**Kick-off: precision balance with a low draft shield**

Teaching, food and quality laboratories need a bench balance for portions and small samples. Their open-pan balances wander whenever a door opens, and recalibrating them means handling loose weights. We plan 3,000 a year.

**What it must do**
- Weigh up to 400 g, container included, and show 0.001 g.
- Take vessels 120 mm across and 60 mm tall with the shield closed.
- Read the same, within 0.002 g, when a 200 g vessel stands 40 mm off centre.
- Calibrate itself at the press of a key, with no loose weights.
- Weigh a sample hung below the balance, for density work.

**Where it lives**
- Indoors at 15 to 30 °C, on benches that slope up to 7 mm in a metre in any direction. The user levels it.
- Footprint at most 300 mm wide and 420 mm deep. Mass at most 6.5 kg, so that one person can carry it.
- A 50 ml spill on the weighing area must not get inside.
- A hand pressing on the pan with 50 N must not upset it.
- It travels by parcel, with shocks of 30 g, and must weigh correctly afterwards.

**What it connects to**
- The laboratories' 15 V DC adapters: 800 mA at most, 5.5 x 2.1 mm barrel plug.
- A nine-pin D-sub serial cable, with 4-40 UNC screws 25 mm apart.

**Our means**
We are an instrument maker with an assembly and adjustment room and a small machine shop. Suppliers within reach do moulding in plastic and rubber, machining, sheet metal, castings, forgings, extrusions, stampings, springs, wire erosion, grinding, plating, painting, circuit boards and optics.

## Design

**One part in 400,000**

400 g shown to 0.001 g is 400,000 steps. I size the cell for 450 g, or 4.4 N, to keep a margin. A strain-gauge cell is the cheap choice, but a good one creeps by 0.01 to 0.02%, which is 40 to 80 mg here. I therefore balance the load with a coil in a magnet's field and measure the current. The parts always return to the same position, so creep and spring rate hardly enter the reading.

**A lever between pan and coil**

The coil has 550 turns at a mean diameter of 39.4 mm. In an expected 0.29 T it gives 550 x π x 0.0394 x 0.29 = 19.7 N/A. Carrying the load directly would take 4.4 / 19.7 = 0.22 A, and 103 ohm would turn that into 5 W beside the magnet. A beam with arms of 6 and 48 mm divides the force by eight. The load then needs 28 mA. With the moving parts I estimate 46 mA, or 0.22 W.

The magnet is samarium-cobalt, 30 x 10 mm. It loses about 0.03% per kelvin, which is 0.12 g at 400 g; neodymium loses three to four times that. Either needs correction over 15 to 30 °C, so a temperature probe goes through the pot's wall to the magnet.

**Holding the pan level without friction**

On a bare lever, a vessel 40 mm off centre would change the reading grossly. The moving block therefore hangs on two equal guides, 92 mm between hinges and 55 mm apart in height. Together they form a parallelogram, and the block can only rise and fall. 450 g at the pan's rear edge acts 120 mm from the front hinges: 4.4 x 120 / 55 = 9.6 N along a guide. Two hinges of 8 x 0.1 mm share it, at 6 MPa.

The whole linkage could be wire-eroded from one block. That costs machine hours on each balance, and one bent hinge scraps the cell. I use separate phosphor bronze strips 0.3 mm thick, ground to 0.1 mm over 2 mm: eight in the guides, two at the beam's pivot and a longer one that pulls the short arm. Heavy washers clamp their ends.

Machining can't make the guides parallel to a digit. Each upper rear anchor therefore sits on a necked arm, bent by a differential screw. M5 against M4 moves the arm 0.8 - 0.7 = 0.1 mm a turn, and the hinge, about halfway along, 0.05 mm. A key reaches the screws through plugged holes under the pan.

**Hands, parcels and stops**

The pan stands on four flat spiral springs, estimated at 5.6 N/mm each. After 2 mm its rubber supports land on collars of the case. 450 g over one support uses 4.4 / 5.6 = 0.8 mm. A centred push lands the pan at about 4 x 5.6 x 1.9 = 43 N.

Inside the cell, the beam's vane meets a grooved post after 0.06 mm of downward block travel. Two brass pins stop the block itself at 0.07 mm either way. For transport, two M4 screws through the base hold the block up against these pins.

**Calibration inside the case**

Two stainless bars of 121 g lie left and right of the cell, so their load stays centred; one bar in the middle would need the cell's own space. A gear motor turns a cam, which rocks a lever and lowers both bars onto hangers on the moving block. The cam's 3.5 mm stroke becomes 3.5 x 56 / 35 = 5.6 mm at the bars' middle. The first 2.5 mm hands them over, and the rest takes the lifters clear.

**Case, shield and spills**

The base, top case and saddle under the pan are die-cast A380 aluminium with 3 mm walls. Moulded ABS would be lighter, but it wouldn't screen the null signal. Zinc casts well, but weighs 2.4 times as much in the same walls.

The shield has four extruded ABS posts with 3 mm glass panes; acrylic panes would hold more static charge next to the sample. Doors need runners and seals, so a loose lid closes the top.

The pan sits over a shallow well. Inside the lower shield frame, 50 ml stands about 2.5 mm deep. The screw bosses rise 4 mm and the collars round the pan's spacers 7.7 mm.

**Making 3,000 a year**

- **Castings:** die cast and painted; the base and top case are also drilled and tapped. They need even walls, draft and cored bosses.
- **Chassis and moving block:** 6061 aluminium, sawn and milled, the chassis from an extruded profile. A tie supports the adjusting arms until the last cut.
- **Coil beam:** die cast, with stock on the flexure seats for milling.
- **Guides, carrier and pan bracket:** laser-cut 4 mm 5052 plate. Dowel holes are milled, since a laser can't hold them.
- **Flexures and spiral springs:** punched from strip; the flexures are then ground at their hinges.
- **Hangers, retainers, motor bracket and back panel:** laser cut and bent, with holes clear of the bends.
- **Lid, shield frames, wheels, cam and lifters:** moulded. One frame shape serves under and over the posts.
- **Pan:** drawn from 0.8 mm stainless 304 and polished.
- **Pot, pole plate, weights, spacers and stops:** turned from bar.

I buy the magnet, motor, LCD, photodiode, emitter, sockets, glass, spirit level and screws. The cell's steel screws are austenitic, so the magnet doesn't pull on those that move.

**Order of assembly**

1. Glue magnet, pole plate and probe into the pot, magnetise, and screw it to the chassis.
2. Fit the beam stop, adjusting screws and null detector.
3. Centre coil and beam with a pin in the pole plate, and tighten the pivots.
4. Shim the block on its stops, tighten guides and puller, and remove the shims.
5. Fit the calibration drive and main board to the base, then the cell. Run in the transport screws, and add bracket, hangers, weights and retainers.
6. Add sockets, back panel, carrier and springs. Close the top case with its display and keypad; fit feet, saddle, pan and shield.
7. Back off the transport screws, trim the off-centre error, and run the screws in again for the parcel.

**Check against the brief**

| Target | Verdict |
|---|---|
| 400 g, 0.001 g | sized for 450 g; resolution to be tested |
| Vessel 120 x 60 mm | met: 140 mm pan, 148 mm opening, 70 mm under the lid |
| 0.002 g off centre | to be tested after trimming |
| Calibration by key | weights and drive built in, 242 g; the main board is still bare, so circuit and software are to be designed and tested |
| Weighing below | met: M4 thread in the block, plugged hole in the base; no hook included |
| 15 to 30 °C | to be tested |
| Slope 7 mm/m | met: needs 317 x 0.007 = 2.2 mm at a wheel, which has 3 mm one way and 6 mm the other |
| 300 x 420 mm | met: 256 x 367 mm with the spirit level |
| 6.5 kg | 5.5 kg by design; to be weighed |
| 50 ml spill | level met; seal of the access plugs and saddle screws to be tested |
| 50 N on the pan | to be tested, also on a side slope, where one front pad hangs up to 70 x 0.007 = 0.5 mm clear |
| Parcel, 30 g | to be tested |
| 15 V, 800 mA | budget 5 W / 15 V = 0.33 A, to be measured; the panel has the plug's opening, but the barrel socket is still to be added to the power board |
| Serial cable | connector met; data link to be designed and tested |

Some weak spots stay open. The spiral springs are the pan's only guide and carry no preload, and the 2 mm overload gap can't be adjusted; its tolerances from base to saddle must be added up. The saddle seats on the top case at two levels, so casting scatter may let its screws pull it down slightly; one level needs clearance. The LCD is held only by its pins and gasket, with no window over it; a clamp and a window must be added before release. The wheels must come off to reach the rear case screws. Some low ribs in the castings have no draft and must get it before tools are cut.

design.py (build123d, millimetres) builds the pieces and their assembly, and ends with product, the parts list, where each made piece names the folder of its shop programs. Part 1 of 3:

FILE: design.py
"""Precision balance, 450 g x 0.001 g: force-restoration cell, motorised calibration weights, low draft shield."""
from functools import cache
from math import atan, cos, degrees, radians, sin, tan

from build123d import *


# Case; the pan's middle is x = y = 0
WALL, DRAFT, EDGE_R, PLAY = 3, 2, 2, 0.5
CROWN = [(-245, 33.5), (-191, 61), (-147, 83), (-118, 96.5), (-84, 107), (-15, 113.5), (55, 109.5), (90, 103), (125, 90)]  # y, z along the middle
CROWN_AXIS = -240  # the crown is turned about a line at this height
SIDE = [(116.5, 10), (112, 52), (103.5, 100)]  # x, z of the bulging side
NOSE, NOSE_R, CORNER_R, BACK = -234.5, 185, 8, 116
RIM = [(-177, 15), (-35, 50.5), (74, 31)]  # y, z of the arched lower edge, which runs on level at both ends
TOWER_X, TOWER_Y, TOWER_R = 103.5, 87, 24.5
DECK, SEAM_FRONT, SEAM_R, SEAM_BACK, SEAM_GAP = 86, -97, 470, 70, 0.4
SADDLE_HALF, SADDLE_LEAN, SADDLE_BLEND, WELL, WELL_FLOOR, WELL_LIP = 105, 25, 8, 170.5, 91.5, 7
DECK_WINDOW, SADDLE_SCREW_X, SADDLE_BOSS_TOP, SPRUE_NOTCH, DECK_LIP, ACCESS_D = 165, 67, 95.5, 20, 2, 8
LCD_EDGE, LCD_SLOPE, WINDOW = (0, -160, 49), 40, (161, 54)
KEY_EDGE, KEY_SLOPE, KEY_FRONT, KEY_FRONT_R = (0, -162, 47), 6.5, -221, 170
CHEEK_X, CHEEK_FLARE, BROW_EDGE, BROW_SLOPE = 82, 37, (0, -117, 85), 82
BADGE_EDGE, BADGE_SLOPE, BADGE_HALF, BADGE_FLARE = (0, -116.5, 86.5), 60, 38, 45
PORT, PORT_TOP, LEVEL_AT, LEVEL_D = 90, 76, (62, 123, 39), 12  # opening for the sockets and the spirit level's seat
BASE_Z, TUB_HALF, TUB_NOSE, TUB_BACK, TUB_DRAFT = 8, 102, -219, 108.5, 4
FLANGE = [(-177, 16), (-35, 51.5), (44, 41)]  # y, z under the base's flange
FLOOR, FLANGE_TOP, BOSS_TOP, FOOT_BOSS_TOP = BASE_Z + WALL, FLANGE[2][1] + WALL, 14, 53
FRONT_SCREW, REAR_SCREW, PAD_AT, PLUG_D = (89, -180, 28), (91.5, 92, 64), (35, -195), 12
WHEEL_AT, WHEEL_R, WHEEL_H, WHEEL_Z, STUD_SEAT, FOOT_TRAVEL = (105, 90), 22.5, 26.5, 1, 9, 3
STUD_L = 50  # M8

# Draft shield and pan
SHIELD, POST, POST_R, POST_TOP, POST_WALL = 169, 18.5, 10, 173, 2
GLASS, SLOT_DEPTH, FRAME_T, FRAME_W, FRAME_INSET, FRAME_LEAD, PORT_INSET = 3, 6, 3, 9, 1.5, (1.6, 2.4), 6.6
LID_TOP, LID_FOOT, LID_H, LID_WALL, DOME_R, DOME_H, DISC_D = 173.5, 170.5, 9, 2.5, 68, 12, 31
DISC_Z, FILL_HOLE, DISC_CRUSH = LID_H + DOME_H - 3, 25, 0.1
PAN, PAN_R, PAN_TOP, PAN_RIM, PAN_T, PAN_EDGE_R = 140, 10, 109, 6, 0.8, 3.2
SUPPORT_XY, SUPPORT_D, SUPPORT_H, SPACER_D, SPIGOT_D, SPIGOT_H, OVERLOAD_GAP = 58, 20, 7, 8, 5, 4.5, 2
SPIRAL_D, SPIRAL_T, SPIRAL_R, SPIRAL_STEP, SPIRAL_TAIL, SPIRAL_SCREW_R, RING_BORE = 42, 0.6, 6, 2.6, 50, 17.5, 29
DOWEL_D, DOWEL_PLAY, BRACKET_DOWEL_X, CARRIER_DOWEL_X = 3, 0.03, 13, 21  # they keep the spacers and hangers in line with the block
DOWEL_SLOT = (4, 3.05)  # length and width; the right dowel of each pair stands in a slot that points at the left one

STRIP_T, STRIP_W, HINGE_T, HINGE_L, HINGE_REACH, PULLER_SPAN, CLAMP_D, CLAMP_T = 0.3, 8, 0.1, 2, 6, 33, 9, 1  # flexures
PIVOT_Y, PIVOT_Z, SHORT_ARM, LONG_ARM = -46, 56, 6, 48
GUIDE_LOW, GUIDE_HIGH, GUIDE_FRONT, GUIDE_BACK, PLATE_T = 17, 72, -50, 42, 4  # hinge lines of the parallelogram
INNER_X, ANCHOR_X, CELL_HALF, CELL_BACK, CELL_FLOOR, CELL_BED, CELL_TOP = 22, 40, 46, 66, 23, 29, 66
FRONT_WALL, REAR_WALL, ARM_WALL, WALL_SLOT = (-34, -27), (31, 39), (16, 23), 12
ARM_UNDER, ARM_END, NECK_T, NECK_L, TIE_STUB = 59, 64, 2, 6, 32  # corner-load arms
ADJUSTER, ADJUSTER_Z, ADJUSTER_L, ADJUSTER_THREAD, ADJUSTER_KEY = (32.5, 59), 19, 51, 17, (2.5, 3)  # M5 against M4: a turn moves the guide's hinge 0.05
BEAM_GAP, SENSOR_GAP, NOTCH_Z, STOCK = 24, 54, 49, 0.5
FORK, FORK_BODY, FORK_GAP, FORK_FOOT, FORK_EAR, FORK_THREAD, SHIM_T = (30, 8, 14), 15, 5, 4, 11.5, 7.5, 0.5  # null detector
SLIT_D, DIODE_D, EMITTER_D, PROBE_D, PROBE_Z, CENTRE_PIN = 1, 4.7, 3, 3, 10, 2.5
GUARD_AT, GUARD_D, GUARD_HOLE, GUARD_GAP, GUARD_END_GAP, GUARD_L, GUARD_BORE, GUARD_SEAT = (19, 37), 12, 8, 0.07, 0.2, 29, 5, 20  # the block's stops
LOCK_X, LOCK_L, LOCK_BACK = 13.5, 12, 1.5  # shipping screws
TERMINAL, TERMINAL_X, TERMINAL_PITCH = (4.5, 4, 0.5), -14.5, 2.5  # solder pads of the coil's ribbons
CELL_SCREWS, STOP_AT, STOP_D, STOP_GAP = [(-24, -20), (24, -20), (0, 60)], (5.5, 48), 12, (2, 1)  # gaps under and over the vane
BLOCK_W, BLOCK_T, BLOCK_TOP, BLOCK_PAD, BLOCK_WINDOW, BRACKET_SCREW_X = 55, 10, 75.5, 34, (20, 33, 68), 7
BEAM_W, BEAM_UNDER, BEAM_TOP, VANE_T, VANE, VANE_SHADE, CROSSBAR = 6, 57, 61, 1.5, (30, 53), (6, 2), (53, 6, 9)
POT_D, POT_BORE, POT_H, POT_FLOOR, POT_NOTCH, POT_SCREW_X = 55, 43, 33.5, 5.5, (12, 8), 12
MAGNET_D, MAGNET_H, RECESS, POLE_D, POLE_H, COVER_D, COVER_T = 30, 10, 0.5, 34, 7.5, 57, 2
FORMER_BORE, FORMER_D, FORMER_Z, FORMER_H, FORMER_TOP, HUB_D, COIL_BORE, COIL_H, CHEEK_T = 36, 41.4, 43.5, 10.5, 1.5, 10, 37.6, 7, 0.8
STRIP_THREAD, COVER_THREAD, STOP_THREAD, SPACER_THREAD, BLOCK_CORNER = 6, 7.5, 9.5, 7, 4.5
CORNER_SPRING = (8, 1.2, ARM_UNDER - CELL_BED)  # outside, wire, fitted length

# Calibration unit, drawn with the weights lifted
SHEET_T, WEIGHT_X, WEIGHT_Z, WEIGHT_LIFT = 1.5, 70, 42, 2.5
WEIGHT_D, WEIGHT_L, NECK_D, WAIST_L, NECK_LEAD, GROOVE_Y, GROOVE_W = 16, 92, 12, 23, 1.8, 27, 5
HANGER_X, HANGER_W, HANGER_BAND, HANGER_REACH, HANGER_SCREW, CARRIER_SCREW_X = 53, 26, (26.5, 39), (38, 80.5), (44, 7), 9
ROCKER_Y, ROCKER_Z, LIFTER_W, LIFTER_T, CRADLE_Y, STUB_D, LEVER_T, LEVER_SCREWS = 56, 23.5, 12, 3, 9, 4, 3, (62.5, 72.5)
RETAINER_X, RETAINER_L, RETAINER_SCREW = 83, 122, (91.5, 38)
MOTOR_AT, MOTOR_SCREW, MOTOR_FEET, MOTOR_SLOT = (7.5, 91, 35), 8.5, (20, 44), 7.4  # 25 mm gear motor
MOTOR_SET, STUB_PLAY, STUB_L = 1, 0.4, 3  # the motor is set up or down in slots until the weights meet their retainers
CAM_X, CAM_L, CAM_R, CAM_THROW, CAM_BORE, CAM_SEAT, FLAG_R, FLAG_T, OPTO_EAR, OPTO_Z = 3.5, 18, 5.25, 1.75, (4.1, 8), 9, 13.5, 1.5, 9.5, 15.5
RETURN_SPRING = (8.4, 0.6, ROCKER_Z - LIFTER_T / 2 - FLOOR)  # outside, wire, fitted length

# Electronics
PCB_T, MAIN_BOARD, MAIN_AT, BOARD_MARGIN = 1.6, (130, 84), (0, -152, 16), 5
LCD_FRAME, DISPLAY_BOARD, DISPLAY_SCREWS, GASKET_T, SQUEEZE = (166, 58, 4.5), (192, 56), (91, 14), 2, 0.3
LCD_GLASS, LCD_DEPTH = (WINDOW[0] - 2, WINDOW[1] - 2), WALL + GASKET_T * (1 - SQUEEZE) + LCD_FRAME[2]
POWER_BOARD, POWER_AT, POWER_SCREW, PANEL_Y, PANEL = (140, 38), (0, 91, 55), (65, 103), 111, (144, 36)
PANEL_T, PANEL_RELIEF = 1, (118, 7.5)
SERIAL_X, SERIAL_Z, SERIAL_SCREW, JACK_X = -20, 6.3, 12.5, 25  # DE-9 socket and 5.5 x 2.1 barrel socket
KEYPAD, KEY_LAYERS = (79.5, 88.5, -1.5, -31, -57), (0.8, 0.5, 0.125)  # half widths and v of back, corners and front; board, spacer, overlay
KEYS_AT, TAIL_AT = [(-73, -26), (-52, -13), (-19, -29), (0, -29), (19, -29), (73, -26), (0, -13), (0, -45)], (42, -14)
KEY_DOME_D, KEY_CELL, KEY_VENT = 8.4, 16, 3
MAIN_PLUGS = {"power": (-45, 34), "null": (-26, 34), "coil": (-10, 34), "ntc": (4, 34), "cam": (24, 34), "motor": (44, 34), "display": (52, 6)}
DISPLAY_PLUGS, POWER_PLUG, PLUG_H = {"main": (66, 2), "keys": (38, -18)}, (-48, -11), 5.5
CLIP_X, CLIP_Y = 55, (10, -60)  # the clips keep the cables off the guide, hangers and lifters

PITCH, CLEAR = {2.5: 0.45, 3: 0.5, 4: 0.7, 5: 0.8, 8: 1.25}, {3: 3.4, 4: 4.5}
UP, DOWN = (Align.CENTER, Align.CENTER, Align.MIN), (Align.CENTER, Align.CENTER, Align.MAX)
FROM_FRONT = (Align.CENTER, Align.MIN)
CUT, KEEP, FLIP = Mode.SUBTRACT, Mode.INTERSECT, Rot(180, 0, 0)

NOSE_Y, COIL_Y, ANCHOR_Y = PIVOT_Y - SHORT_ARM, PIVOT_Y + LONG_ARM, GUIDE_BACK + HINGE_REACH
BLOCK_BACK = NOSE_Y - STRIP_T
BLOCK_Y, PULLER_TOP, SENSOR_Y = BLOCK_BACK - BLOCK_T / 2, PIVOT_Z + HINGE_REACH, sum(REAR_WALL) / 2
PULLER_HINGES, BEAM_CHIN = (HINGE_REACH - PULLER_SPAN / 2, PULLER_SPAN / 2 - HINGE_REACH), PIVOT_Z + 2
STOP_STEPS = (BEAM_UNDER - STOP_GAP[0] - CELL_BED, BEAM_TOP + STOP_GAP[1] - CELL_BED, BEAM_TOP + STOP_GAP[1] + 3 - CELL_BED)
SLIT_Z, FORK_Z, GUARD_Y = (BEAM_UNDER + BEAM_TOP) / 2, NOTCH_Z + SHIM_T, FRONT_WALL[0] + STOCK
GUARD_PIN, GUARD_BODY = GUARD_HOLE - 2 * GUARD_GAP, GUARD_Y - BLOCK_BACK - GUARD_END_GAP
MAGNET_SEAT, BRACKET_TOP = MAGNET_D + 0.1, BLOCK_TOP + PLATE_T
CARRIER_TOP, SUPPORT_Z = BRACKET_TOP + PLATE_T, PAN_TOP - PAN_T - SUPPORT_H
SPACER_H = SUPPORT_Z - CARRIER_TOP - SPIRAL_T
POST_Z, POST_SCREW, COVER_SCREW_X = WELL_FLOOR + FRAME_T, SHIELD / 2 - PORT_INSET, (POT_D + POT_BORE) / 4
LEVER_Z, FLAG_X, RETAINER_TOP = ROCKER_Z + LIFTER_T / 2, CAM_X - CAM_L - FLAG_T / 2, WEIGHT_Z + WEIGHT_D / 2


def both(x, *rest):
    return [(-x, *rest), (x, *rest)]


def four(x, y, *rest):
    return both(x, -y, *rest) + both(x, y, *rest)


def sloped(origin, slope):
    return Plane(origin, (1, 0, 0), (0, -sin(radians(slope)), cos(radians(slope))))


LCD, KEYS, BADGE = sloped(LCD_EDGE, LCD_SLOPE), sloped(KEY_EDGE, KEY_SLOPE), sloped(BADGE_EDGE, BADGE_SLOPE)
DISPLAY = LCD.location * Pos(0, WINDOW[1] / 2, -LCD_DEPTH)
DISPLAY_HOLES = [DISPLAY * Pos(at) * FLIP for at in four(*DISPLAY_SCREWS)]
MAIN_HOLES = four(MAIN_BOARD[0] / 2 - BOARD_MARGIN, MAIN_BOARD[1] / 2 - BOARD_MARGIN)
POWER_HOLES = both(POWER_SCREW[0], POWER_SCREW[1] - POWER_AT[1])
MAIN_BOSSES = [(x, y + MAIN_AT[1], MAIN_AT[2]) for x, y in MAIN_HOLES]
MOTOR_BOSSES = [(x, MOTOR_AT[1], BOSS_TOP) for x in MOTOR_FEET]
LOW_BOSSES = [*MAIN_BOSSES, *MOTOR_BOSSES, *four(*RETAINER_SCREW, BOSS_TOP), *[(FLAG_X + x, MOTOR_AT[1], OPTO_Z) for x in (-OPTO_EAR, OPTO_EAR)]]
LOCK_BOSSES, GUARD_SEATS = both(LOCK_X, BLOCK_Y, BOSS_TOP), both(GUARD_AT[0], GUARD_Y, GUARD_AT[1])
HOLLOW_BOSSES = [*[(*at, CELL_FLOOR) for at in CELL_SCREWS], *both(*FRONT_SCREW), *both(*REAR_SCREW)]
GUIDE_HOLES = both(INNER_X, GUIDE_FRONT + HINGE_REACH) + both(ANCHOR_X, GUIDE_BACK - HINGE_REACH)
SPIRAL_HOLES = [Vector(SPIRAL_SCREW_R, 0).rotate(Axis.Z, 120 * k) for k in range(3)]
CORNERS = [Rot(0, 0, 90 * k) for k in range(4)]
CAM_SCREW = Pos(0, 0, CAM_SEAT / 2) * Rot(0, -90, 0)
RINGS = [turn * Pos(SUPPORT_XY, SUPPORT_XY) * Rot(0, 0, 45) for turn in CORNERS]


def tapped(size, depth):
    """A blind tapped hole, drilled three pitches deeper than its thread."""
    Cylinder(size / 2, depth, align=DOWN, mode=CUT)
    Cylinder((size - PITCH[size]) / 2, depth + 3 * PITCH[size], align=DOWN, mode=CUT)


def peg(radius, height, draft=DRAFT, mode=Mode.ADD):
    """A drafted boss or core that hangs from its tip at z = 0."""
    Cone(radius + height * tan(radians(draft)), radius, height, align=DOWN, mode=mode)


def bowed(half, nose, back, radius):
    """A plan with straight sides and a bowed front."""
    y = nose + radius - (radius**2 - half**2) ** 0.5
    with BuildSketch() as plan:
        with BuildLine():
            ThreePointArc((-half, y), (0, nose), (half, y))
            Polyline((half, y), (half, back), (-half, back), (-half, y))
        make_face()
    return plan.sketch


def folded(points, thickness=SHEET_T):
    """The section of a bent sheet about its middle line; the inside radius is one thickness."""
    with BuildSketch() as section:
        with BuildLine():
            FilletPolyline(points, radius=1.5 * thickness)
        trace(line_width=thickness)
    return section.sketch


def turned(points):
    """A solid of revolution about z from (r, z) corners."""
    with BuildPart() as part:
        with BuildSketch(Plane.XZ):
            Polygon(points, align=None)
        revolve()
    return part.part


@cache
def crown(inset):
    """All that lies under the doubly curved top."""
    line = Edge.make_spline([Vector(y, z - CROWN_AXIS) for y, z in CROWN])
    with BuildPart() as part:
        with BuildSketch(Plane((0, 0, CROWN_AXIS), (0, 1, 0), (1, 0, 1))):
            with BuildLine():
                top = Spline([line @ (k / 12) + (line % (k / 12)).rotate(Axis.Z, -90) * inset for k in range(13)])
                Polyline(top @ 1, ((top @ 1).X, 200), ((top @ 0).X, 200), top @ 0)
            make_face()
        revolve(axis=Axis((0, 0, CROWN_AXIS), (0, 1, 0)), revolution_arc=90)
    return part.part


@cache
def hull(inset):
    """The case's body with its two rear towers, before anything is cut from it."""
    r = TOWER_R - inset
    with BuildPart() as part:
        with BuildSketch(Plane.XY.offset(SIDE[0][1])):
            add(bowed(130, NOSE + inset, TOWER_Y, NOSE_R - inset))
        extrude(amount=110, taper=DRAFT)
        with BuildSketch(Plane.XZ):
            with BuildLine():
                side = ThreePointArc([(x - inset, z) for x, z in SIDE])
                Polyline(side @ 1, (0, 200), (0, SIDE[0][1]), side @ 0)
            make_face()
            mirror(about=Plane.YZ)
        extrude(amount=300, both=True, mode=KEEP)
        with BuildSketch(Plane.XY.offset(RIM[2][1] - 2)):
            with Locations((0, TOWER_Y - r)):
                RectangleRounded(2 * (TOWER_X + r), BACK - inset - TOWER_Y + r, r, align=FROM_FRONT)
        extrude(amount=90, taper=DRAFT)
        add(crown(inset), mode=KEEP)
        fillet([edge for edge in part.edges() if abs((edge % 0.5).Z) > 0.9 and edge.center().Y < 0], CORNER_R - inset)
        fillet(part.faces().filter_by(GeomType.REVOLUTION).edges(), EDGE_R)
    return part.part


def under(arch, lift=0):
    """All that lies under an arched edge."""
    with BuildPart() as part:
        with BuildSketch(Plane.YZ):
            with BuildLine():
                arc = ThreePointArc([(y, z + lift) for y, z in arch])
                Polyline(arc @ 1, (200, arch[2][1] + lift), (200, -60), (-300, -60), (-300, arch[0][1] + lift), arc @ 0)
            make_face()
        extrude(amount=200, both=True)
    return part.part


def scoop(planes, face, half, flare, grow):
    """A recess above some planes, between two cheeks that flare from one of them."""
    cheeks = [Plane(face.location * Pos(side * half, 0) * Rot(0, side * (flare - 90), 0)) for side in (-1, 1)]
    with BuildPart() as part:
        with BuildSketch(KEYS.offset(-10)):
            add(bowed(130, KEY_FRONT - KEY_EDGE[1] + 7 - 1.2 * grow, 75, KEY_FRONT_R))
        extrude(amount=90, taper=-35)
        for plane in planes + cheeks:
            split(bisect_by=plane.offset(-grow))
    return part.part


def recesses(grow):
    """The console, the badge's facet above it, and the saddle's seat."""
    with BuildPart() as seat:
        for plan in saddle_plan(grow + SEAM_GAP):
            with BuildSketch(Plane.XY.offset(DECK - grow)):
                add(plan)
            extrude(amount=40, taper=-DRAFT)
    console = scoop([LCD, KEYS.offset(-grow / 6), sloped(BROW_EDGE, BROW_SLOPE)], LCD, CHEEK_X, CHEEK_FLARE, grow)
    return [console, scoop([BADGE, sloped(BADGE_EDGE, KEY_SLOPE)], BADGE, BADGE_HALF, BADGE_FLARE, grow), seat.part]


def saddle_plan(grow):
    with BuildSketch() as tab:  # it runs round the back of the well
        RectangleRounded(WELL + 2 * (WELL_LIP + grow), WELL / 2 + WELL_LIP + grow, POST_R + WELL_LIP + grow, align=FROM_FRONT)
    return [bowed(140, SEAM_FRONT - grow, SEAM_BACK + grow, SEAM_R + grow), tab.sketch]


def keypad_plan(grow=0):
    back_half, half, back, corner, front = KEYPAD
    with BuildSketch() as plan:
        with BuildLine():
            ThreePointArc((-half, corner), (0, front), (half, corner))
            Polyline((half, corner), (back_half, back), (-back_half, back), (-half, corner))
        make_face()
        fillet(plan.vertices(), 2)
        if grow:
            offset(amount=grow)
    return plan.sketch


def window():
    with BuildPart() as part:
        with BuildSketch(LCD):
            Rectangle(*WINDOW, align=FROM_FRONT)
        extrude(amount=-WALL - 1)
    return part.part


@cache
def case_outside():
    with BuildPart() as part:
        add(hull(0))
        with BuildSketch(Plane.XY.offset(RIM[2][1] - 1)):  # lug for the spirit level
            with Locations((LEVEL_AT[0], LEVEL_AT[1] - 5)):
                SlotCenterToCenter(10, LEVEL_D + 2 * WALL + 1, rotation=90)
        extrude(amount=LEVEL_AT[2] - RIM[2][1] + 1, taper=DRAFT)
        with Locations(Pos(LEVEL_AT) * Pos(0, 0, -5) * FLIP):
            peg(LEVEL_D / 2 + 0.1, 6, 4, CUT)
        add(recesses(0), mode=CUT)
        with BuildSketch(KEYS):
            add(keypad_plan(0.4))
        extrude(amount=-sum(KEY_LAYERS), mode=CUT)
        add(window(), mode=CUT)
        with BuildSketch(Plane.XY.offset(KEY_EDGE[2])):  # slot for the keypad's tail
            with Locations((TAIL_AT[0], KEY_EDGE[1] + TAIL_AT[1])):
                RectangleRounded(24, 12, 3)
        extrude(amount=-7, taper=5, mode=CUT)
        with BuildSketch(Plane.XY.offset(DECK - 1)):  # a lip round the opening turns spills out to the sides
            RectangleRounded(DECK_WINDOW + 4 * DECK_LIP, DECK_WINDOW + 4 * DECK_LIP, POST_R)
            with Locations((0, -DECK_WINDOW / 2)):
                Circle(SPRUE_NOTCH / 2 + DECK_LIP)
            RectangleRounded(DECK_WINDOW + 2 * DECK_LIP, DECK_WINDOW + 2 * DECK_LIP, POST_R - DECK_LIP, mode=CUT)
        extrude(amount=DECK_LIP + 1)
        with BuildSketch(Plane.XY.offset(DECK - WALL - 0.5)):
            RectangleRounded(DECK_WINDOW, DECK_WINDOW, 22)
            with Locations(both(SADDLE_SCREW_X + 20, 0)):
                SlotCenterToCenter(40, 18, mode=CUT)
        extrude(amount=WALL + 1, mode=CUT)
        with Locations(both(SADDLE_SCREW_X, 0, WELL_FLOOR - WALL)):
            peg(4.5, WELL_FLOOR - WALL - DECK + 1)
    return part.part


@cache
def case_inside():
    with BuildPart() as part:
        add(hull(WALL))
        add(recesses(WALL), mode=CUT)
        for x, y, z in both(*FRONT_SCREW) + both(*REAR_SCREW):
            with Locations(Pos(x, y, z) * FLIP):
                peg(3.6, 40, mode=CUT)
        with BuildPart(mode=CUT):  # pads for the display board
            with BuildSketch(Plane.XY.offset(35)):
                with Locations([(hole.position.X, hole.position.Y - 2) for hole in DISPLAY_HOLES]):
                    SlotOverall(13, 5, rotation=90)
            extrude(amount=60, taper=-1.2)
            split(bisect_by=Plane(DISPLAY))
        with BuildSketch(Plane.XZ.offset(-BACK + 2 * WALL)):
            with Locations((0, PORT_TOP)):
                Trapezoid(PORT + 6, 60, 87, align=(Align.CENTER, Align.MAX))
        extrude(amount=-3 * WALL)
    return part.part

def make_top_case():
    with BuildPart() as part:
        add(case_outside())
        add([case_inside(), under(RIM)], mode=CUT)
        with Locations([Pos(at) * FLIP for at in both(*FRONT_SCREW) + both(*REAR_SCREW)]):
            tapped(4, 8.5)
        with Locations(DISPLAY_HOLES):
            tapped(3, 5.5)
        with Locations(both(SADDLE_SCREW_X, 0, DECK)):
            Hole(2, 5)
        with Locations((0, -DECK_WINDOW / 2, DECK)):  # where the sprue is drilled out
            Hole(SPRUE_NOTCH / 2, WALL + 1)
    return part.part


def saddle_body(inset):
    with BuildPart() as part:
        add(crown(inset))
        for side in (-1, 1):
            split(bisect_by=Plane(Pos(side * SADDLE_HALF, 0, DECK) * Rot(0, -side * (90 + SADDLE_LEAN), 0)).offset(inset))
        Box(300, 220, 400, mode=KEEP)
        fillet([edge for edge in part.faces().filter_by(GeomType.REVOLUTION).edges() if abs(edge.center().X) > WELL / 2], SADDLE_BLEND - inset)
        split(bisect_by=Plane.XY.offset(DECK - inset))
        with BuildPart(mode=CUT) as well:
            with BuildSketch(Plane.XY.offset(WELL_FLOOR - inset)):
                RectangleRounded(WELL + 2 * inset, WELL + 2 * inset, POST_R + 0.75 + inset)
            extrude(amount=40, taper=-DRAFT)
            fillet(well.faces().sort_by(Axis.Z)[0].edges(), 1 + inset / 2)
    return part.part


def make_saddle():
    with BuildPart() as part:
        for plan in saddle_plan(0):
            with BuildSketch(Plane.XY.offset(DECK - 1)):
                add(plan)
            extrude(amount=40, taper=1)
        add(saddle_body(0), mode=KEEP)
        add(saddle_body(WALL), mode=CUT)
        with Locations(four(SUPPORT_XY, SUPPORT_XY, SUPPORT_Z - OVERLOAD_GAP)):  # spill collars, which also take an overload
            peg(SPACER_D / 2 + 5.2, SUPPORT_Z - OVERLOAD_GAP - WELL_FLOOR + 1)
        with Locations([Pos(at) * FLIP for at in four(SUPPORT_XY, SUPPORT_XY, WELL_FLOOR - WALL - 1)]):
            peg(SPACER_D / 2 + 2, 14, 3, CUT)
        for radius, depth, height, mode in ((5.3, 4.8, 2.5, Mode.ADD), (3.3, 2.8, 4, CUT)):  # closed pockets for the shield's screw heads
            with Locations([Pos(at) * FLIP for at in four(POST_SCREW, POST_SCREW, WELL_FLOOR - depth)]):
                peg(radius, height, 3, mode)
        with Locations(both(SADDLE_SCREW_X, 0, SADDLE_BOSS_TOP)):  # the screws stand above a spill
            peg(5, SADDLE_BOSS_TOP - WELL_FLOOR + 1)
        for at, diameter in (((SADDLE_SCREW_X, 0), CLEAR[4]), (ADJUSTER, ACCESS_D - 0.5)):  # the second pair lets a key down to the corner screws
            with Locations([Pos(hole) * FLIP for hole in both(*at, WELL_FLOOR - WALL - 0.1)]):
                peg(diameter / 2, 8, 3, CUT)
    return part.part


def tub(inset):
    """The base's tub, notched for the wheels."""
    with BuildPart() as part:
        with BuildSketch(Plane.XY.offset(BASE_Z + inset)) as plan:
            add(bowed(TUB_HALF - inset, TUB_NOSE + inset, TUB_BACK - inset, NOSE_R - inset))
            fillet(plan.vertices().sort_by(Axis.Y)[:2], 12 - inset)
        extrude(amount=60, taper=-TUB_DRAFT)
        with BuildSketch(Plane.XY.offset(BASE_Z - 1)):
            with Locations(both(WHEEL_AT[0] + 20, WHEEL_AT[1] + 20)):
                RectangleRounded(2 * (WHEEL_R + 22 + inset), 2 * (WHEEL_R + 22 + inset), WHEEL_R + 2 + inset)
        extrude(amount=62, taper=DRAFT, mode=CUT)
        fillet(part.faces().sort_by(Axis.Z)[0].edges(), 4 - inset)
    return part.part


@cache
def base_outside():
    """What the die forms from below: the room round the tub, and the screws' wells."""
    with BuildPart() as part:
        add(under(FLANGE))
        add(tub(0), mode=CUT)
        for x, y, z in HOLLOW_BOSSES:
            with Locations((x, y, z - WALL)):
                peg(4, 25)
        with Locations(both(*WHEEL_AT, FOOT_BOSS_TOP)):  # cored for the tap drill
            peg(2.7, FOOT_BOSS_TOP - FLANGE[2][1] + 1)
        with Locations((0, BLOCK_Y, FLOOR + PLAY)):  # weigh-below hole
            peg(PLUG_D / 2 - 0.15, 5)
    return part.part


@cache
def base_inside():
    """What the die forms from above: the tub's room and all over the flange, less bosses and ribs. All."""
    with BuildPart() as part:
        with Locations((0, -50, 0)):
            Box(340, 440, 120, align=UP)
        add(under(FLANGE, WALL), mode=CUT)
        add(tub(WALL))
        for x, y, z in HOLLOW_BOSSES:
            with Locations((x, y, z)):
                peg(4 + WALL, z - (FLANGE_TOP if z > FLANGE_TOP else FLOOR) + 1, mode=CUT)
        for x, y, z in LOW_BOSSES:
            with Locations((x, y, z)):
                peg(3.2, z - FLOOR + 1, mode=CUT)
        with Locations(LOCK_BOSSES):
            peg(4, BOSS_TOP - FLOOR + 1, mode=CUT)
        with BuildSketch(Plane.XY.offset(FLANGE_TOP)):
            with Locations(both(POWER_SCREW[0], POWER_SCREW[1] + 4)):
                SlotCenterToCenter(8, 5.4, rotation=90)
        extrude(amount=FLOOR - FLANGE_TOP - 1, taper=-1, mode=CUT)
        with Locations(both(*WHEEL_AT, FOOT_BOSS_TOP)):
            peg(7.5, FOOT_BOSS_TOP - FLANGE_TOP + 1, mode=CUT)
        with Locations((WEIGHT_X, LEVER_SCREWS[1], FLOOR + 2.5)):  # seat of the return spring
            peg(3.2, 3, mode=CUT)
        with BuildSketch(Plane.XY.offset(FLOOR - 1)):
            with Locations((0, -100), (0, -75), (0, CELL_SCREWS[0][1]), (0, 22)):
                Rectangle(2 * TUB_HALF - WALL, 2.5)
            for y, length in ((-100, 25), (CELL_SCREWS[0][1], 80)):  # none under the moving block
                with Locations(both(CELL_SCREWS[1][0], y)):
                    Rectangle(2.5, length, align=FROM_FRONT)
        extrude(amount=3, mode=CUT)
    return part.part


@cache
def base_casting():
    with BuildPart() as part:
        add([hull(WALL + PLAY), tub(-0.4)])
        add([base_outside(), base_inside()], mode=CUT)
    return part.part


def make_base():
    with BuildPart() as part:
        add(base_casting())
        for places, diameter, depth in ((LOW_BOSSES, 3, 9), (LOCK_BOSSES, 4, 9), (HOLLOW_BOSSES, CLEAR[4], WALL + 1), (both(*WHEEL_AT, FOOT_BOSS_TOP), 8, 13)):
            with Locations(places):
                Hole(diameter / 2, depth)
        with Locations(both(*POWER_SCREW, FLANGE_TOP)):
            tapped(3, 8.5)
    return part.part


PANEL_LINE = [(POWER_SCREW[1] - 6, FLANGE_TOP + PANEL_T / 2), (PANEL_Y - PANEL_T / 2, FLANGE_TOP + PANEL_T / 2), (PANEL_Y - PANEL_T / 2, FLANGE_TOP + PANEL[1])]


def make_back_panel():
    with BuildPart() as part:
        with BuildSketch(Plane.YZ):
            add(folded(PANEL_LINE, PANEL_T))
        extrude(amount=PANEL[0] / 2, both=True)
        with Locations((0, *PANEL_LINE[0])):
            Box(PANEL_RELIEF[0], 2 * PANEL_RELIEF[1], 4, mode=CUT)
        with Locations(both(*POWER_SCREW, FLANGE_TOP)):
            Hole(CLEAR[3] / 2, 2)
        with BuildSketch(Plane.XZ.offset(-PANEL_Y)):
            add(panel_holes())
        extrude(amount=1, mode=CUT)
    return part.part


def panel_holes():
    """Cut-outs for a DE-9 socket (IEC 60807-3, screws 25 apart) and a 5.5 x 2.1 barrel plug."""
    with BuildSketch() as holes:
        with Locations((SERIAL_X, POWER_AT[2] + PCB_T + SERIAL_Z)):
            RectangleRounded(19.5, 11.4, 2)
            with Locations(both(SERIAL_SCREW, 0)):
                Circle(1.6)
        with Locations((JACK_X, POWER_AT[2] + PCB_T + 6.5)):
            Circle(5.5)
    return holes.sketch


def make_wheel():
    """A cup whose hub is moulded round the stud's hexagon head."""
    hub, wall = FLANGE[2][1] - FOOT_TRAVEL, 2.5  # the hub meets the base at the end of the travel
    with BuildPart() as part:
        with Locations(Pos(0, 0, WHEEL_Z) * FLIP):
            peg(WHEEL_R - WHEEL_H * tan(radians(1.5)), WHEEL_H, 1.5)
        fillet(part.edges().sort_by(Axis.Z)[0], 2.5)
        with Locations(Pos(0, 0, WHEEL_Z + wall) * FLIP):
            peg(WHEEL_R - wall - WHEEL_H * tan(radians(1.5)), WHEEL_H, 1.5, CUT)
        with Locations((0, 0, STUD_SEAT + wall)):
            peg(9.7, STUD_SEAT)
        fillet(part.edges().filter_by_position(Axis.Z, WHEEL_Z + 1, WHEEL_Z + wall + 0.1), 1)
        with Locations((0, 0, hub)):
            peg(6.4, hub - STUD_SEAT, 0.7)
        add(foot_stud(), mode=CUT)
    return part.part


def foot_stud():
    return Pos(0, 0, STUD_SEAT) * FLIP * screw(f"ISO4017 M8x{STUD_L}")


@cache
def post_section():
    """Two slots for the panes and an open screw port, behind a rounded corner."""
    half, lip = SHIELD / 2, 2 * POST_WALL + GLASS + PLAY
    with BuildSketch() as section:
        with Locations((half - POST, half - POST)):
            Rectangle(POST, POST, align=Align.MIN)
            fillet(section.vertices().sort_by(Axis((0, 0, 0), (1, 1, 0)))[-1], POST_R)
            Rectangle(POST - lip, POST - lip, align=Align.MIN, mode=CUT)
            slot = POST - POST_WALL - (GLASS + PLAY) / 2
            with Locations((slot, 0), Pos(0, slot) * Rot(0, 0, 90)):
                Rectangle(GLASS + PLAY, 2 * SLOT_DEPTH, mode=CUT)
        with Locations((POST_SCREW, POST_SCREW)):
            Circle(1.15, mode=CUT)
            Rectangle(8, 1.2, rotation=225, align=(Align.MIN, Align.CENTER), mode=CUT)
    return section.sketch


def make_post():
    with BuildPart() as part:
        with BuildSketch():
            add(post_section())
        extrude(amount=POST_TOP - POST_Z)
    return part.part


def make_shield_frame():  # one under the posts and one over them
    size = SHIELD - 2 * FRAME_INSET
    with BuildPart() as part:
        with BuildSketch():
            RectangleRounded(size, size, POST_R - FRAME_INSET)
            RectangleRounded(size - 2 * FRAME_W, size - 2 * FRAME_W, 6, mode=CUT)
            with Locations(four(POST_SCREW, POST_SCREW)):
                Circle(1.6, mode=CUT)
        extrude(amount=FRAME_T)
        top = part.faces().sort_by(Axis.Z)[-1]
        chamfer(top.outer_wire().edges(), *FRAME_LEAD, reference=top)  # it leads the lid home
    return part.part


def lid_body(inset):
    """The lid's flat top and shallow dome, as a disc."""
    with BuildPart() as part:
        with BuildSketch(Plane.XZ) as section:
            with BuildLine():
                top = LID_H - inset
                radius = (DOME_R**2 + DOME_H**2) / (2 * DOME_H)
                arc = RadiusArc((0, top + DOME_H), (DOME_R, top), radius)
                Polyline(arc @ 1, (140, top), (140, -5), (0, -5), arc @ 0)
            make_face()
            fillet(section.vertices().filter_by_position(Axis.X, DOME_R - 1, DOME_R + 1), 50 + inset)
        revolve()
    return part.part


def lid_room():
    """Inside the rim, which the upper frame locates, less the disc's seat."""
    size = SHIELD - 2 * FRAME_INSET + 2 * PLAY + 0.2
    with BuildPart() as part:
        with BuildSketch(Plane.XY.offset(-1)):
            RectangleRounded(size, size, POST_R - FRAME_INSET + PLAY)
        extrude(amount=30, taper=1)
        add(lid_body(LID_WALL), mode=KEEP)
        with Locations(Pos(0, 0, DISC_Z - 2) * FLIP):
            peg(DISC_D / 2 + 2, 6, mode=CUT)
    return part.part


def lid_outside():
    with BuildPart() as part:
        with BuildSketch():
            RectangleRounded(LID_FOOT, LID_FOOT, POST_R + 0.5)
        extrude(amount=LID_H, taper=-degrees(atan((LID_TOP - LID_FOOT) / 2 / LID_H)))
        fillet(part.edges().group_by(Axis.Z)[-1], 1)
        with BuildPart():
            add(lid_body(0))
            Cylinder(DOME_R + 12, 60, mode=KEEP)
            split(bisect_by=Plane.XY.offset(1))
        with Locations(Pos(0, 0, DISC_Z) * FLIP):
            peg(DISC_D / 2 + 0.2, 4, mode=CUT)
    return part.part


def make_lid():
    with BuildPart() as part:
        add(lid_outside())
        add(lid_room(), mode=CUT)
        Hole(FILL_HOLE / 2)
    return part.part


def make_lid_disc():
    with BuildPart() as part:
        Cylinder(DISC_D / 2, 2.4, align=UP)
        Cylinder(FILL_HOLE / 2 - 0.3, 2.5, align=DOWN)  # spigot with six crush ribs
        with PolarLocations(FILL_HOLE / 2 + DISC_CRUSH - 0.6, 6):
            Cone(0.45, 0.6, 2.5, align=DOWN)
        Cylinder(FILL_HOLE / 2 - 2.1, 2.5, align=DOWN, mode=CUT)
    return part.part


def pan_form(inset, depth):
    with BuildPart() as part:
        with BuildSketch(Plane.XY.offset(-inset)):
            RectangleRounded(PAN - 2 * inset, PAN - 2 * inset, PAN_R - inset)
        extrude(amount=inset - depth)
        fillet(part.edges().group_by(Axis.Z)[-1], PAN_EDGE_R - inset)
    return part.part


def make_pan():
    with BuildPart() as part:
        add(pan_form(0, PAN_RIM))
        add(pan_form(PAN_T, PAN_RIM + 1), mode=CUT)
    return part.part


def make_pan_support():  # it slips on its spigot with about 4 N
    with BuildPart() as part:
        with Locations((0, 0, SUPPORT_H)):
            peg(SUPPORT_D / 2 - 0.2, SUPPORT_H, 1.5)
        fillet(part.edges().sort_by(Axis.Z)[-1], 2.5)
        Hole(SPIGOT_D / 2 - 0.05)
    return part.part


def make_spacer():
    with BuildPart() as part:
        Cylinder(SPACER_D / 2, SPACER_H, align=UP)
        Cylinder(SPIGOT_D / 2, SPACER_H + SPIGOT_H, align=UP)
        chamfer(part.edges().sort_by(Axis.Z)[-1], 0.5)
        with Locations(FLIP):
            tapped(3, SPACER_THREAD)
    return part.part


def make_spiral_spring():  # three arms between the slots of a three-centre spiral, 5.6 N/mm
    with BuildPart() as part:
        with BuildSketch():
            Circle(SPIRAL_D / 2)
            with BuildLine(mode=Mode.PRIVATE) as path:
                arc = CenterArc((SPIRAL_STEP / 2, -SPIRAL_STEP / 2 * tan(radians(30))), SPIRAL_R, 180, 120)
                for k, angle in enumerate((120, 120, SPIRAL_TAIL), 1):
                    arc = JernArc(arc @ 1, arc % 1, SPIRAL_R + k * SPIRAL_STEP, angle)
            with PolarLocations(0, 3):
                SlotArc(path.wire(), 1, mode=CUT)
            with Locations((0, 0), *SPIRAL_HOLES):
                Circle(1.6, mode=CUT)
        extrude(amount=SPIRAL_T)
    return part.part


def dowel_seats(x, y):
    """A round hole that places a plate, and a slot that keeps it from turning."""
    with Locations((-x, y)):
        Circle((DOWEL_D + DOWEL_PLAY) / 2, mode=CUT)
    with Locations((x, y)):
        SlotOverall(*DOWEL_SLOT, mode=CUT)


def make_carrier():
    with BuildPart() as part:
        with BuildSketch() as plan:
            with PolarLocations(0, 2, 45, 180):
                Rectangle(2 * 2**0.5 * SUPPORT_XY, 14)
            SlotOverall(2 * CARRIER_DOWEL_X + 12, 24)
            with Locations(RINGS):
                Circle(SPIRAL_D / 2 + 0.5)
            fillet(plan.vertices(), 4)
            with Locations(RINGS):
                Circle(RING_BORE / 2 - 0.5, mode=CUT)
                with Locations(SPIRAL_HOLES):
                    Circle(1.5, mode=CUT)
            with Locations(both(CARRIER_SCREW_X, 0)):
                Circle(CLEAR[4] / 2, mode=CUT)
            dowel_seats(CARRIER_DOWEL_X, 0)
        extrude(amount=PLATE_T)
    return part.part


def make_pan_bracket():
    with BuildPart() as part:
        with BuildSketch() as plan:
            Rectangle(2 * HANGER_X - 6, HANGER_W)
            Rectangle(BLOCK_PAD + 1, BLOCK_T / 2 + 2 - BLOCK_Y, align=(Align.CENTER, Align.MAX))
            fillet(plan.vertices(), 3)
            for places, diameter in ((both(BRACKET_SCREW_X, BLOCK_Y), CLEAR[4]), (both(CARRIER_SCREW_X, 0), 4), (four(*HANGER_SCREW), 3), (both(CARRIER_DOWEL_X, 0), DOWEL_D)):
                with Locations(places):
                    Circle(diameter / 2, mode=CUT)
            dowel_seats(BRACKET_DOWEL_X, BLOCK_Y)
        extrude(amount=PLATE_T)
    return part.part


@cache
def chassis_section():
    """Floor, pivot wall with its overhang, the wall of the necked corner-load arm, and the sensor's wall; the seats carry stock, and a tie holds the arm's end until the last cut."""
    (a, b), (c, d), (e, f), nose, near, far = FRONT_WALL, REAR_WALL, ARM_WALL, PIVOT_Y - STOCK, ANCHOR_Y - 4, ANCHOR_Y + 4
    low, high, neck, eave = GUIDE_LOW - STOCK, GUIDE_HIGH + STOCK, CELL_TOP - NECK_T, BEAM_CHIN
    with BuildSketch() as section:
        Polygon((a, CELL_FLOOR), (near, CELL_FLOOR), (near, low), (far, low), (far, CELL_FLOOR), (CELL_BACK, CELL_FLOOR), (CELL_BACK, CELL_BED), (d, CELL_BED),
                (d, NOTCH_Z + STOCK), (c, NOTCH_Z + STOCK), (c, CELL_BED), (f, CELL_BED), (f, neck), (f + NECK_L, neck), (f + NECK_L, ARM_UNDER),
                (CELL_BACK, ARM_UNDER), (CELL_BACK, CELL_TOP), (far, CELL_TOP), (far, high), (near, high), (near, CELL_TOP),
                (e, CELL_TOP), (e, CELL_BED), (b, CELL_BED), (b, CELL_TOP), (nose, CELL_TOP), (nose, eave), (a, eave), align=None)
        with Locations((ARM_END, CELL_BED)):
            Rectangle(CELL_BACK - ARM_END, ARM_UNDER - CELL_BED, align=Align.MIN)
        fillet(section.vertices(), STOCK)
    return section.sketch

def make_chassis():
    with BuildPart() as part:
        with BuildSketch(Plane.YZ):
            add(chassis_section())
        extrude(amount=CELL_HALF, both=True)
        for seat in (Plane.XY.offset(GUIDE_HIGH), Plane.YX.offset(-GUIDE_LOW), Plane.XZ.offset(-PIVOT_Y)):
            split(bisect_by=seat, keep=Keep.BOTTOM)
        for y, width in ((-45, BEAM_GAP), (45, SENSOR_GAP)):
            with Locations((0, y, NOTCH_Z)):
                Box(width, 60, 30, align=UP, mode=CUT)
        with BuildSketch(Plane.XY.offset(CELL_BED - STOCK)):
            with Locations((0, sum(ARM_WALL) / 2)):
                SlotOverall(SENSOR_GAP, WALL_SLOT)
        extrude(amount=30, mode=CUT)
        with Locations((0, ARM_END, TIE_STUB)):
            Box(100, 5, 40, align=(Align.CENTER, Align.MIN, Align.MIN), mode=CUT)
        with Locations((0, GUARD_Y, GUARD_AT[1])):
            Box(100, 2, GUARD_SEAT, align=(Align.CENTER, Align.MAX, Align.CENTER), mode=CUT)
        with Locations([Pos(at) * Rot(90, 0, 0) for at in GUARD_SEATS]):
            Hole(2, 8)
        with Locations(*both(ANCHOR_X, ANCHOR_Y, GUIDE_HIGH), *[Pos(at) * FLIP for at in both(ANCHOR_X, ANCHOR_Y, GUIDE_LOW)],
                       *[Pos(at) * Rot(90, 0, 0) for at in both(INNER_X, PIVOT_Y, PULLER_TOP)]):
            tapped(3, STRIP_THREAD)
        with Locations(both(FORK_EAR, SENSOR_Y, NOTCH_Z)):
            tapped(3, FORK_THREAD)
        with Locations(both(*ADJUSTER, CELL_TOP)):
            Hole(2.5, 10)
        for places, diameter in ((CELL_SCREWS, 4), ([*both(POT_SCREW_X, COIL_Y), *both(*ADJUSTER), STOP_AT], CLEAR[4])):
            with Locations([(*at, CELL_FLOOR) for at in places]):
                Hole(diameter / 2, 10)
    return part.part


def make_corner_screw():
    """A differential screw: M4 in a nut under the bed and M5 in the arm, which it moves 0.1 a turn; the spring takes up the play and holds the setting"""
    step, (key, depth) = ADJUSTER_L - ADJUSTER_THREAD, ADJUSTER_KEY
    with BuildPart() as part:
        add(turned([(0, 0), (1.5, 0), (2, 0.5), (2, step), (2.5, step + 0.5), (2.5, ADJUSTER_L - 0.5), (2, ADJUSTER_L), (0, ADJUSTER_L)]))
        with BuildSketch(Plane.XY.offset(ADJUSTER_L)):
            RegularPolygon(key / 2, 6, major_radius=False)
        extrude(amount=-depth, mode=CUT)
        with Locations((0, 0, ADJUSTER_L)):
            Hole(key / 2 + 0.025, depth + 1)
    return part.part


def make_block_stop():
    """Its pin stands free in a hole of the block. With shims round the pin and on the shoulder, the pair holds the block square while the flexures are tightened"""
    with BuildPart() as part:
        Cylinder(GUARD_D / 2, GUARD_BODY, align=UP)
        Cylinder(GUARD_PIN / 2, GUARD_L, align=UP)
        chamfer(part.edges().sort_by(Axis.Z)[-1], 0.3)
        Hole(GUARD_BORE / 2)
    return part.part


def make_sensor_fork():
    """The emitter shines through the vane's slit on the split photodiode; shims under the feet bring the null to where the beam hangs free"""
    length, width, height = FORK
    with BuildPart() as part:
        Box(length, width, FORK_FOOT, align=UP)
        Box(FORK_BODY, width, height, align=UP)
        with Locations((0, 0, FORK_FOOT)):
            Box(FORK_GAP, width, height, align=UP, mode=CUT)
        with Locations(both(FORK_EAR, 0)):
            Hole(CLEAR[3] / 2)
        for side, diameter in ((-1, DIODE_D), (1, EMITTER_D)):
            with Locations(Pos(0, 0, SLIT_Z - FORK_Z) * Rot(0, side * 90, 0)):
                Cylinder(diameter / 2 + 0.05, FORK_BODY, align=UP, mode=CUT)
    return part.part


def make_moving_block():
    width, sill, lintel = BLOCK_WINDOW
    with BuildPart() as part:
        with BuildSketch(Plane.XZ.offset(-BLOCK_BACK)):
            with Locations((0, GUIDE_LOW)):
                Rectangle(BLOCK_W, GUIDE_HIGH - GUIDE_LOW, align=FROM_FRONT)
                Rectangle(BLOCK_PAD, BLOCK_TOP - GUIDE_LOW, align=FROM_FRONT)
            with Locations((0, sill)):
                RectangleRounded(width, lintel - sill, BLOCK_CORNER, align=FROM_FRONT, mode=CUT)
            with Locations((0, PULLER_TOP - PULLER_SPAN)):
                Circle(1.5, mode=CUT)
            with Locations(both(*GUARD_AT)):
                Circle(GUARD_HOLE / 2, mode=CUT)
        extrude(amount=BLOCK_T)
        with Locations(*both(INNER_X, GUIDE_FRONT - HINGE_REACH, GUIDE_HIGH), *[Pos(at) * FLIP for at in both(INNER_X, GUIDE_FRONT - HINGE_REACH, GUIDE_LOW)]):
            tapped(3, STRIP_THREAD)
        with Locations(both(BRACKET_SCREW_X, BLOCK_Y, BLOCK_TOP)):
            Hole(2, 14)
        with Locations(both(BRACKET_DOWEL_X, BLOCK_Y, BLOCK_TOP)):
            Hole(DOWEL_D / 2, PLATE_T + 1)
            Hole(DOWEL_D / 2 - 0.1, PLATE_T + 2)
        with Locations(Pos(0, BLOCK_Y, GUIDE_LOW) * FLIP):  # M4 weigh-below point
            tapped(4, STRIP_THREAD)
    return part.part


def make_guide():
    front, back = GUIDE_FRONT + 2, GUIDE_BACK - 2
    with BuildPart() as part:
        with BuildSketch() as plan:
            with Locations((0, front)):
                RectangleRounded(2 * CELL_HALF, 200, 18, align=FROM_FRONT)
            with Locations((0, front + 12)):
                RectangleRounded(2 * CELL_HALF - 24, 200, 10, align=FROM_FRONT, mode=CUT)
            split(bisect_by=Plane.XZ.offset(-back))
            fillet(plan.vertices().group_by(Axis.Y)[-1], 2)
            with Locations(GUIDE_HOLES):
                Circle(1.5, mode=CUT)
        extrude(amount=PLATE_T)
    return part.part


def strip(span, hinges):
    """A flexure along y, with a screw at each end and ground thin at its hinges."""
    with BuildPart() as part:
        with BuildSketch():
            RectangleRounded(STRIP_W, span + STRIP_W, 1.5)
            with Locations((0, -span / 2), (0, span / 2)):
                Circle(1.6, mode=CUT)
        extrude(amount=STRIP_T)
        with Locations([(0, y, HINGE_T) for y in hinges]):
            Box(2 * STRIP_W, HINGE_L, 1, align=UP, mode=CUT)
    return part.part


def make_flexure():
    return strip(2 * HINGE_REACH, [0])


def make_puller():
    return strip(PULLER_SPAN, PULLER_HINGES)


@cache
def beam_casting():
    """Web, crossbar and vane, parted at x = 0, with stock on the flexure seats."""
    length, depth, height = CROSSBAR
    z, nose, face, chin = PIVOT_Z - HINGE_REACH, NOSE_Y - STOCK, PIVOT_Y - STOCK - 0.6, BEAM_CHIN - STOCK
    with BuildPart() as part:
        with BuildSketch(Plane.YZ) as web:
            Polygon((face + 1, z), (PIVOT_Y + depth - 1, z), (FRONT_WALL[1], BEAM_UNDER), (VANE[0], BEAM_UNDER), (VANE[0], BEAM_TOP), (FRONT_WALL[1], BEAM_TOP),
                    (PIVOT_Y + 3, CELL_TOP), (nose, CELL_TOP), (nose, chin), (face + 1, chin), align=None)
            fillet(web.vertices(), 0.8)
        extrude(amount=BEAM_W / 2, both=True)
        with BuildSketch(Plane.YZ):
            with Locations(((face + PIVOT_Y + depth) / 2, z)):
                RectangleRounded(PIVOT_Y + depth - face, height, 1.5)
        extrude(amount=length / 2, both=True, taper=1.2)
        with BuildSketch(Plane.YZ):
            with Locations((sum(VANE) / 2 - 0.5, (BEAM_UNDER + BEAM_TOP) / 2)):
                Rectangle(VANE[1] - VANE[0] + 1, BEAM_TOP - BEAM_UNDER)
            with Locations((SENSOR_Y, BEAM_TOP)):  # no light passes over the vane when it is down
                RectangleRounded(VANE_SHADE[0], 2 * VANE_SHADE[1], 0.8)
        extrude(amount=VANE_T / 2, both=True)
    return part.part


def make_coil_beam():
    with BuildPart() as part:
        add(beam_casting())
        split(bisect_by=Plane.XZ.offset(-NOSE_Y), keep=Keep.BOTTOM)
        with Locations((0, PIVOT_Y, BEAM_CHIN)):
            Box(80, 20, 20, align=(Align.CENTER, Align.MAX, Align.MAX), mode=CUT)
        with Locations(Pos(0, NOSE_Y, PULLER_TOP) * Rot(90, 0, 0)):
            tapped(3, STRIP_THREAD)
        with Locations([Pos(at) * Rot(90, 0, 0) for at in both(INNER_X, PIVOT_Y, PIVOT_Z - HINGE_REACH)]):
            Hole(1.5, 8)
        with Locations((0, COIL_Y, BEAM_TOP)):
            Hole(1.6, 6)
        with Locations(Pos(0, SENSOR_Y, SLIT_Z) * Rot(0, 90, 0)):
            Hole(SLIT_D / 2, VANE_T)
    return part.part


def make_coil_former():
    with BuildPart() as part:
        Cylinder(FORMER_D / 2, FORMER_H, align=UP)
        with Locations((0, 0, CHEEK_T)):
            add(make_winding(FORMER_D + 1), mode=CUT)
        Cylinder(HUB_D / 2, BEAM_UNDER - FORMER_Z, align=UP)
        Hole(FORMER_BORE / 2, FORMER_H - FORMER_TOP)
        Hole(1.5)
    return part.part


def make_pot():
    with BuildPart() as part:
        Cylinder(POT_D / 2, POT_H, align=UP)
        chamfer(part.edges().filter_by(GeomType.CIRCLE), 0.5)
        with Locations((0, 0, POT_H)):
            Hole(POT_BORE / 2, POT_H - POT_FLOOR)
            Hole(MAGNET_SEAT / 2, POT_H - POT_FLOOR + RECESS)
            Box(POT_NOTCH[0], POT_D + 2, 2 * POT_NOTCH[1], mode=CUT)
            with Locations(both(COVER_SCREW_X, 0)):
                tapped(3, COVER_THREAD)
        with Locations(both(POT_SCREW_X, 0)):
            Hole(2, POT_FLOOR + 1)
        with Locations(Pos(POT_D / 2, 0, PROBE_Z) * Rot(0, 90, 0)):  # the thermistor reaches in to the magnet
            Hole(PROBE_D / 2 + 0.05, 8)
    return part.part


def make_pole_plate():  # a pin through beam and former into its middle centres the coil while the pivots are tightened
    with BuildPart() as part:
        Cylinder(POLE_D / 2, POLE_H, align=UP)
        chamfer(part.edges().filter_by(GeomType.CIRCLE), 0.3)
        Hole(MAGNET_SEAT / 2, RECESS)
        Hole(CENTRE_PIN / 2)
    return part.part


def make_magnet_cover():
    with BuildPart() as part:
        with BuildSketch():
            Circle(COVER_D / 2)
            Circle(HUB_D / 2, mode=CUT)
            with Locations(both(COVER_SCREW_X, 0)):
                Circle(CLEAR[3] / 2, mode=CUT)
        extrude(amount=COVER_T)
    return part.part


def make_beam_stop():  # the vane's tip plays in its groove
    (low, high, top), r = STOP_STEPS, STOP_D / 2
    with BuildPart() as part:
        add(turned([(0, 0), (r, 0), (r, low), (r / 2, low), (r / 2, high), (r, high), (r, top - 0.5), (r - 0.5, top), (0, top)]))
        with Locations(FLIP):
            tapped(4, STOP_THREAD)
    return part.part


def make_weight():  # the cones of its necks bring it back to the middle each time it is lifted or set down
    with BuildPart() as part:
        Cylinder(WEIGHT_D / 2, WEIGHT_L)
        chamfer(part.edges().filter_by(GeomType.CIRCLE), 0.5)
        for z, width in ((-GROOVE_Y, GROOVE_W), (0, WAIST_L), (GROOVE_Y, GROOVE_W)):
            with Locations((0, 0, z)):
                Cylinder(WEIGHT_D, width, mode=CUT)
                Cylinder(NECK_D / 2, width)
        chamfer([edge for edge in part.edges().filter_by(GeomType.CIRCLE) if edge.radius > NECK_D / 2 + 1 and abs(edge.arc_center.Z) < GROOVE_Y + GROOVE_W], NECK_LEAD)
    return part.part


def vee(x, z):
    """The corners of a square notch that carries a weight's neck with its axis at x, z."""
    root = z - NECK_D / 2**0.5
    return [(x, root), (x + 12, root + 12), (x - 12, root + 12)]


def make_hanger():
    low, high = HANGER_BAND
    with BuildPart() as part:
        with BuildSketch(Plane.XZ):
            add(folded([(HANGER_REACH[0], BRACKET_TOP + SHEET_T / 2), (HANGER_X, BRACKET_TOP + SHEET_T / 2), (HANGER_X, high)]))
        extrude(amount=HANGER_W / 2, both=True)
        with BuildSketch(Plane.XY.offset(low)):
            add(folded([(HANGER_REACH[1], -GROOVE_Y), (HANGER_X, -GROOVE_Y), (HANGER_X, GROOVE_Y), (HANGER_REACH[1], GROOVE_Y)]))
        extrude(amount=high - low)
        with BuildSketch(Plane.XZ):
            Polygon(vee(WEIGHT_X, WEIGHT_Z - WEIGHT_LIFT), align=None)
        extrude(amount=40, both=True, mode=CUT)
        with Locations([(HANGER_SCREW[0], side * HANGER_SCREW[1], BRACKET_TOP) for side in (-1, 1)]):
            Hole(CLEAR[3] / 2, 3)
    return part.part

def make_lifter():
    """About its pivot, with a stub on each side so that it serves left and right"""
    front, wing, bosses = -ROCKER_Y - CRADLE_Y - 3.5, RETAINER_X - WEIGHT_X - STUB_PLAY, [y - ROCKER_Y for y in LEVER_SCREWS]
    with BuildPart() as part:
        with BuildSketch() as plan:
            with Locations((0, front)):
                Rectangle(LIFTER_W + 2, bosses[1] + 4.5 - front, align=FROM_FRONT)
            Rectangle(2 * wing, 10)
            fillet(plan.vertices(), 1.5)
        extrude(amount=LIFTER_T / 2, both=True)
        Cylinder(STUB_D / 2, 2 * (wing + STUB_L), rotation=(0, 90, 0))
        with BuildSketch():
            with Locations((0, CRADLE_Y - ROCKER_Y - 2)):
                Rectangle(2.4, LEVER_SCREWS[0] - CRADLE_Y + 2, align=FROM_FRONT)
        extrude(amount=-6, taper=1)
        with Locations([Pos(0, y, -7.5) * FLIP for y in bosses]):
            peg(3.1, 7, 1)
            Hole(1.15, 10)
        with BuildSketch():
            with Locations((0, -ROCKER_Y - CRADLE_Y), (0, -ROCKER_Y + CRADLE_Y)):
                Rectangle(LIFTER_W + 1, 2.8)
        extrude(amount=WEIGHT_Z - ROCKER_Z - 3.2, taper=1)
        with BuildSketch(Plane.XZ):
            Polygon(vee(0, WEIGHT_Z - ROCKER_Z), align=None)
        extrude(amount=80, mode=CUT)
    return part.part
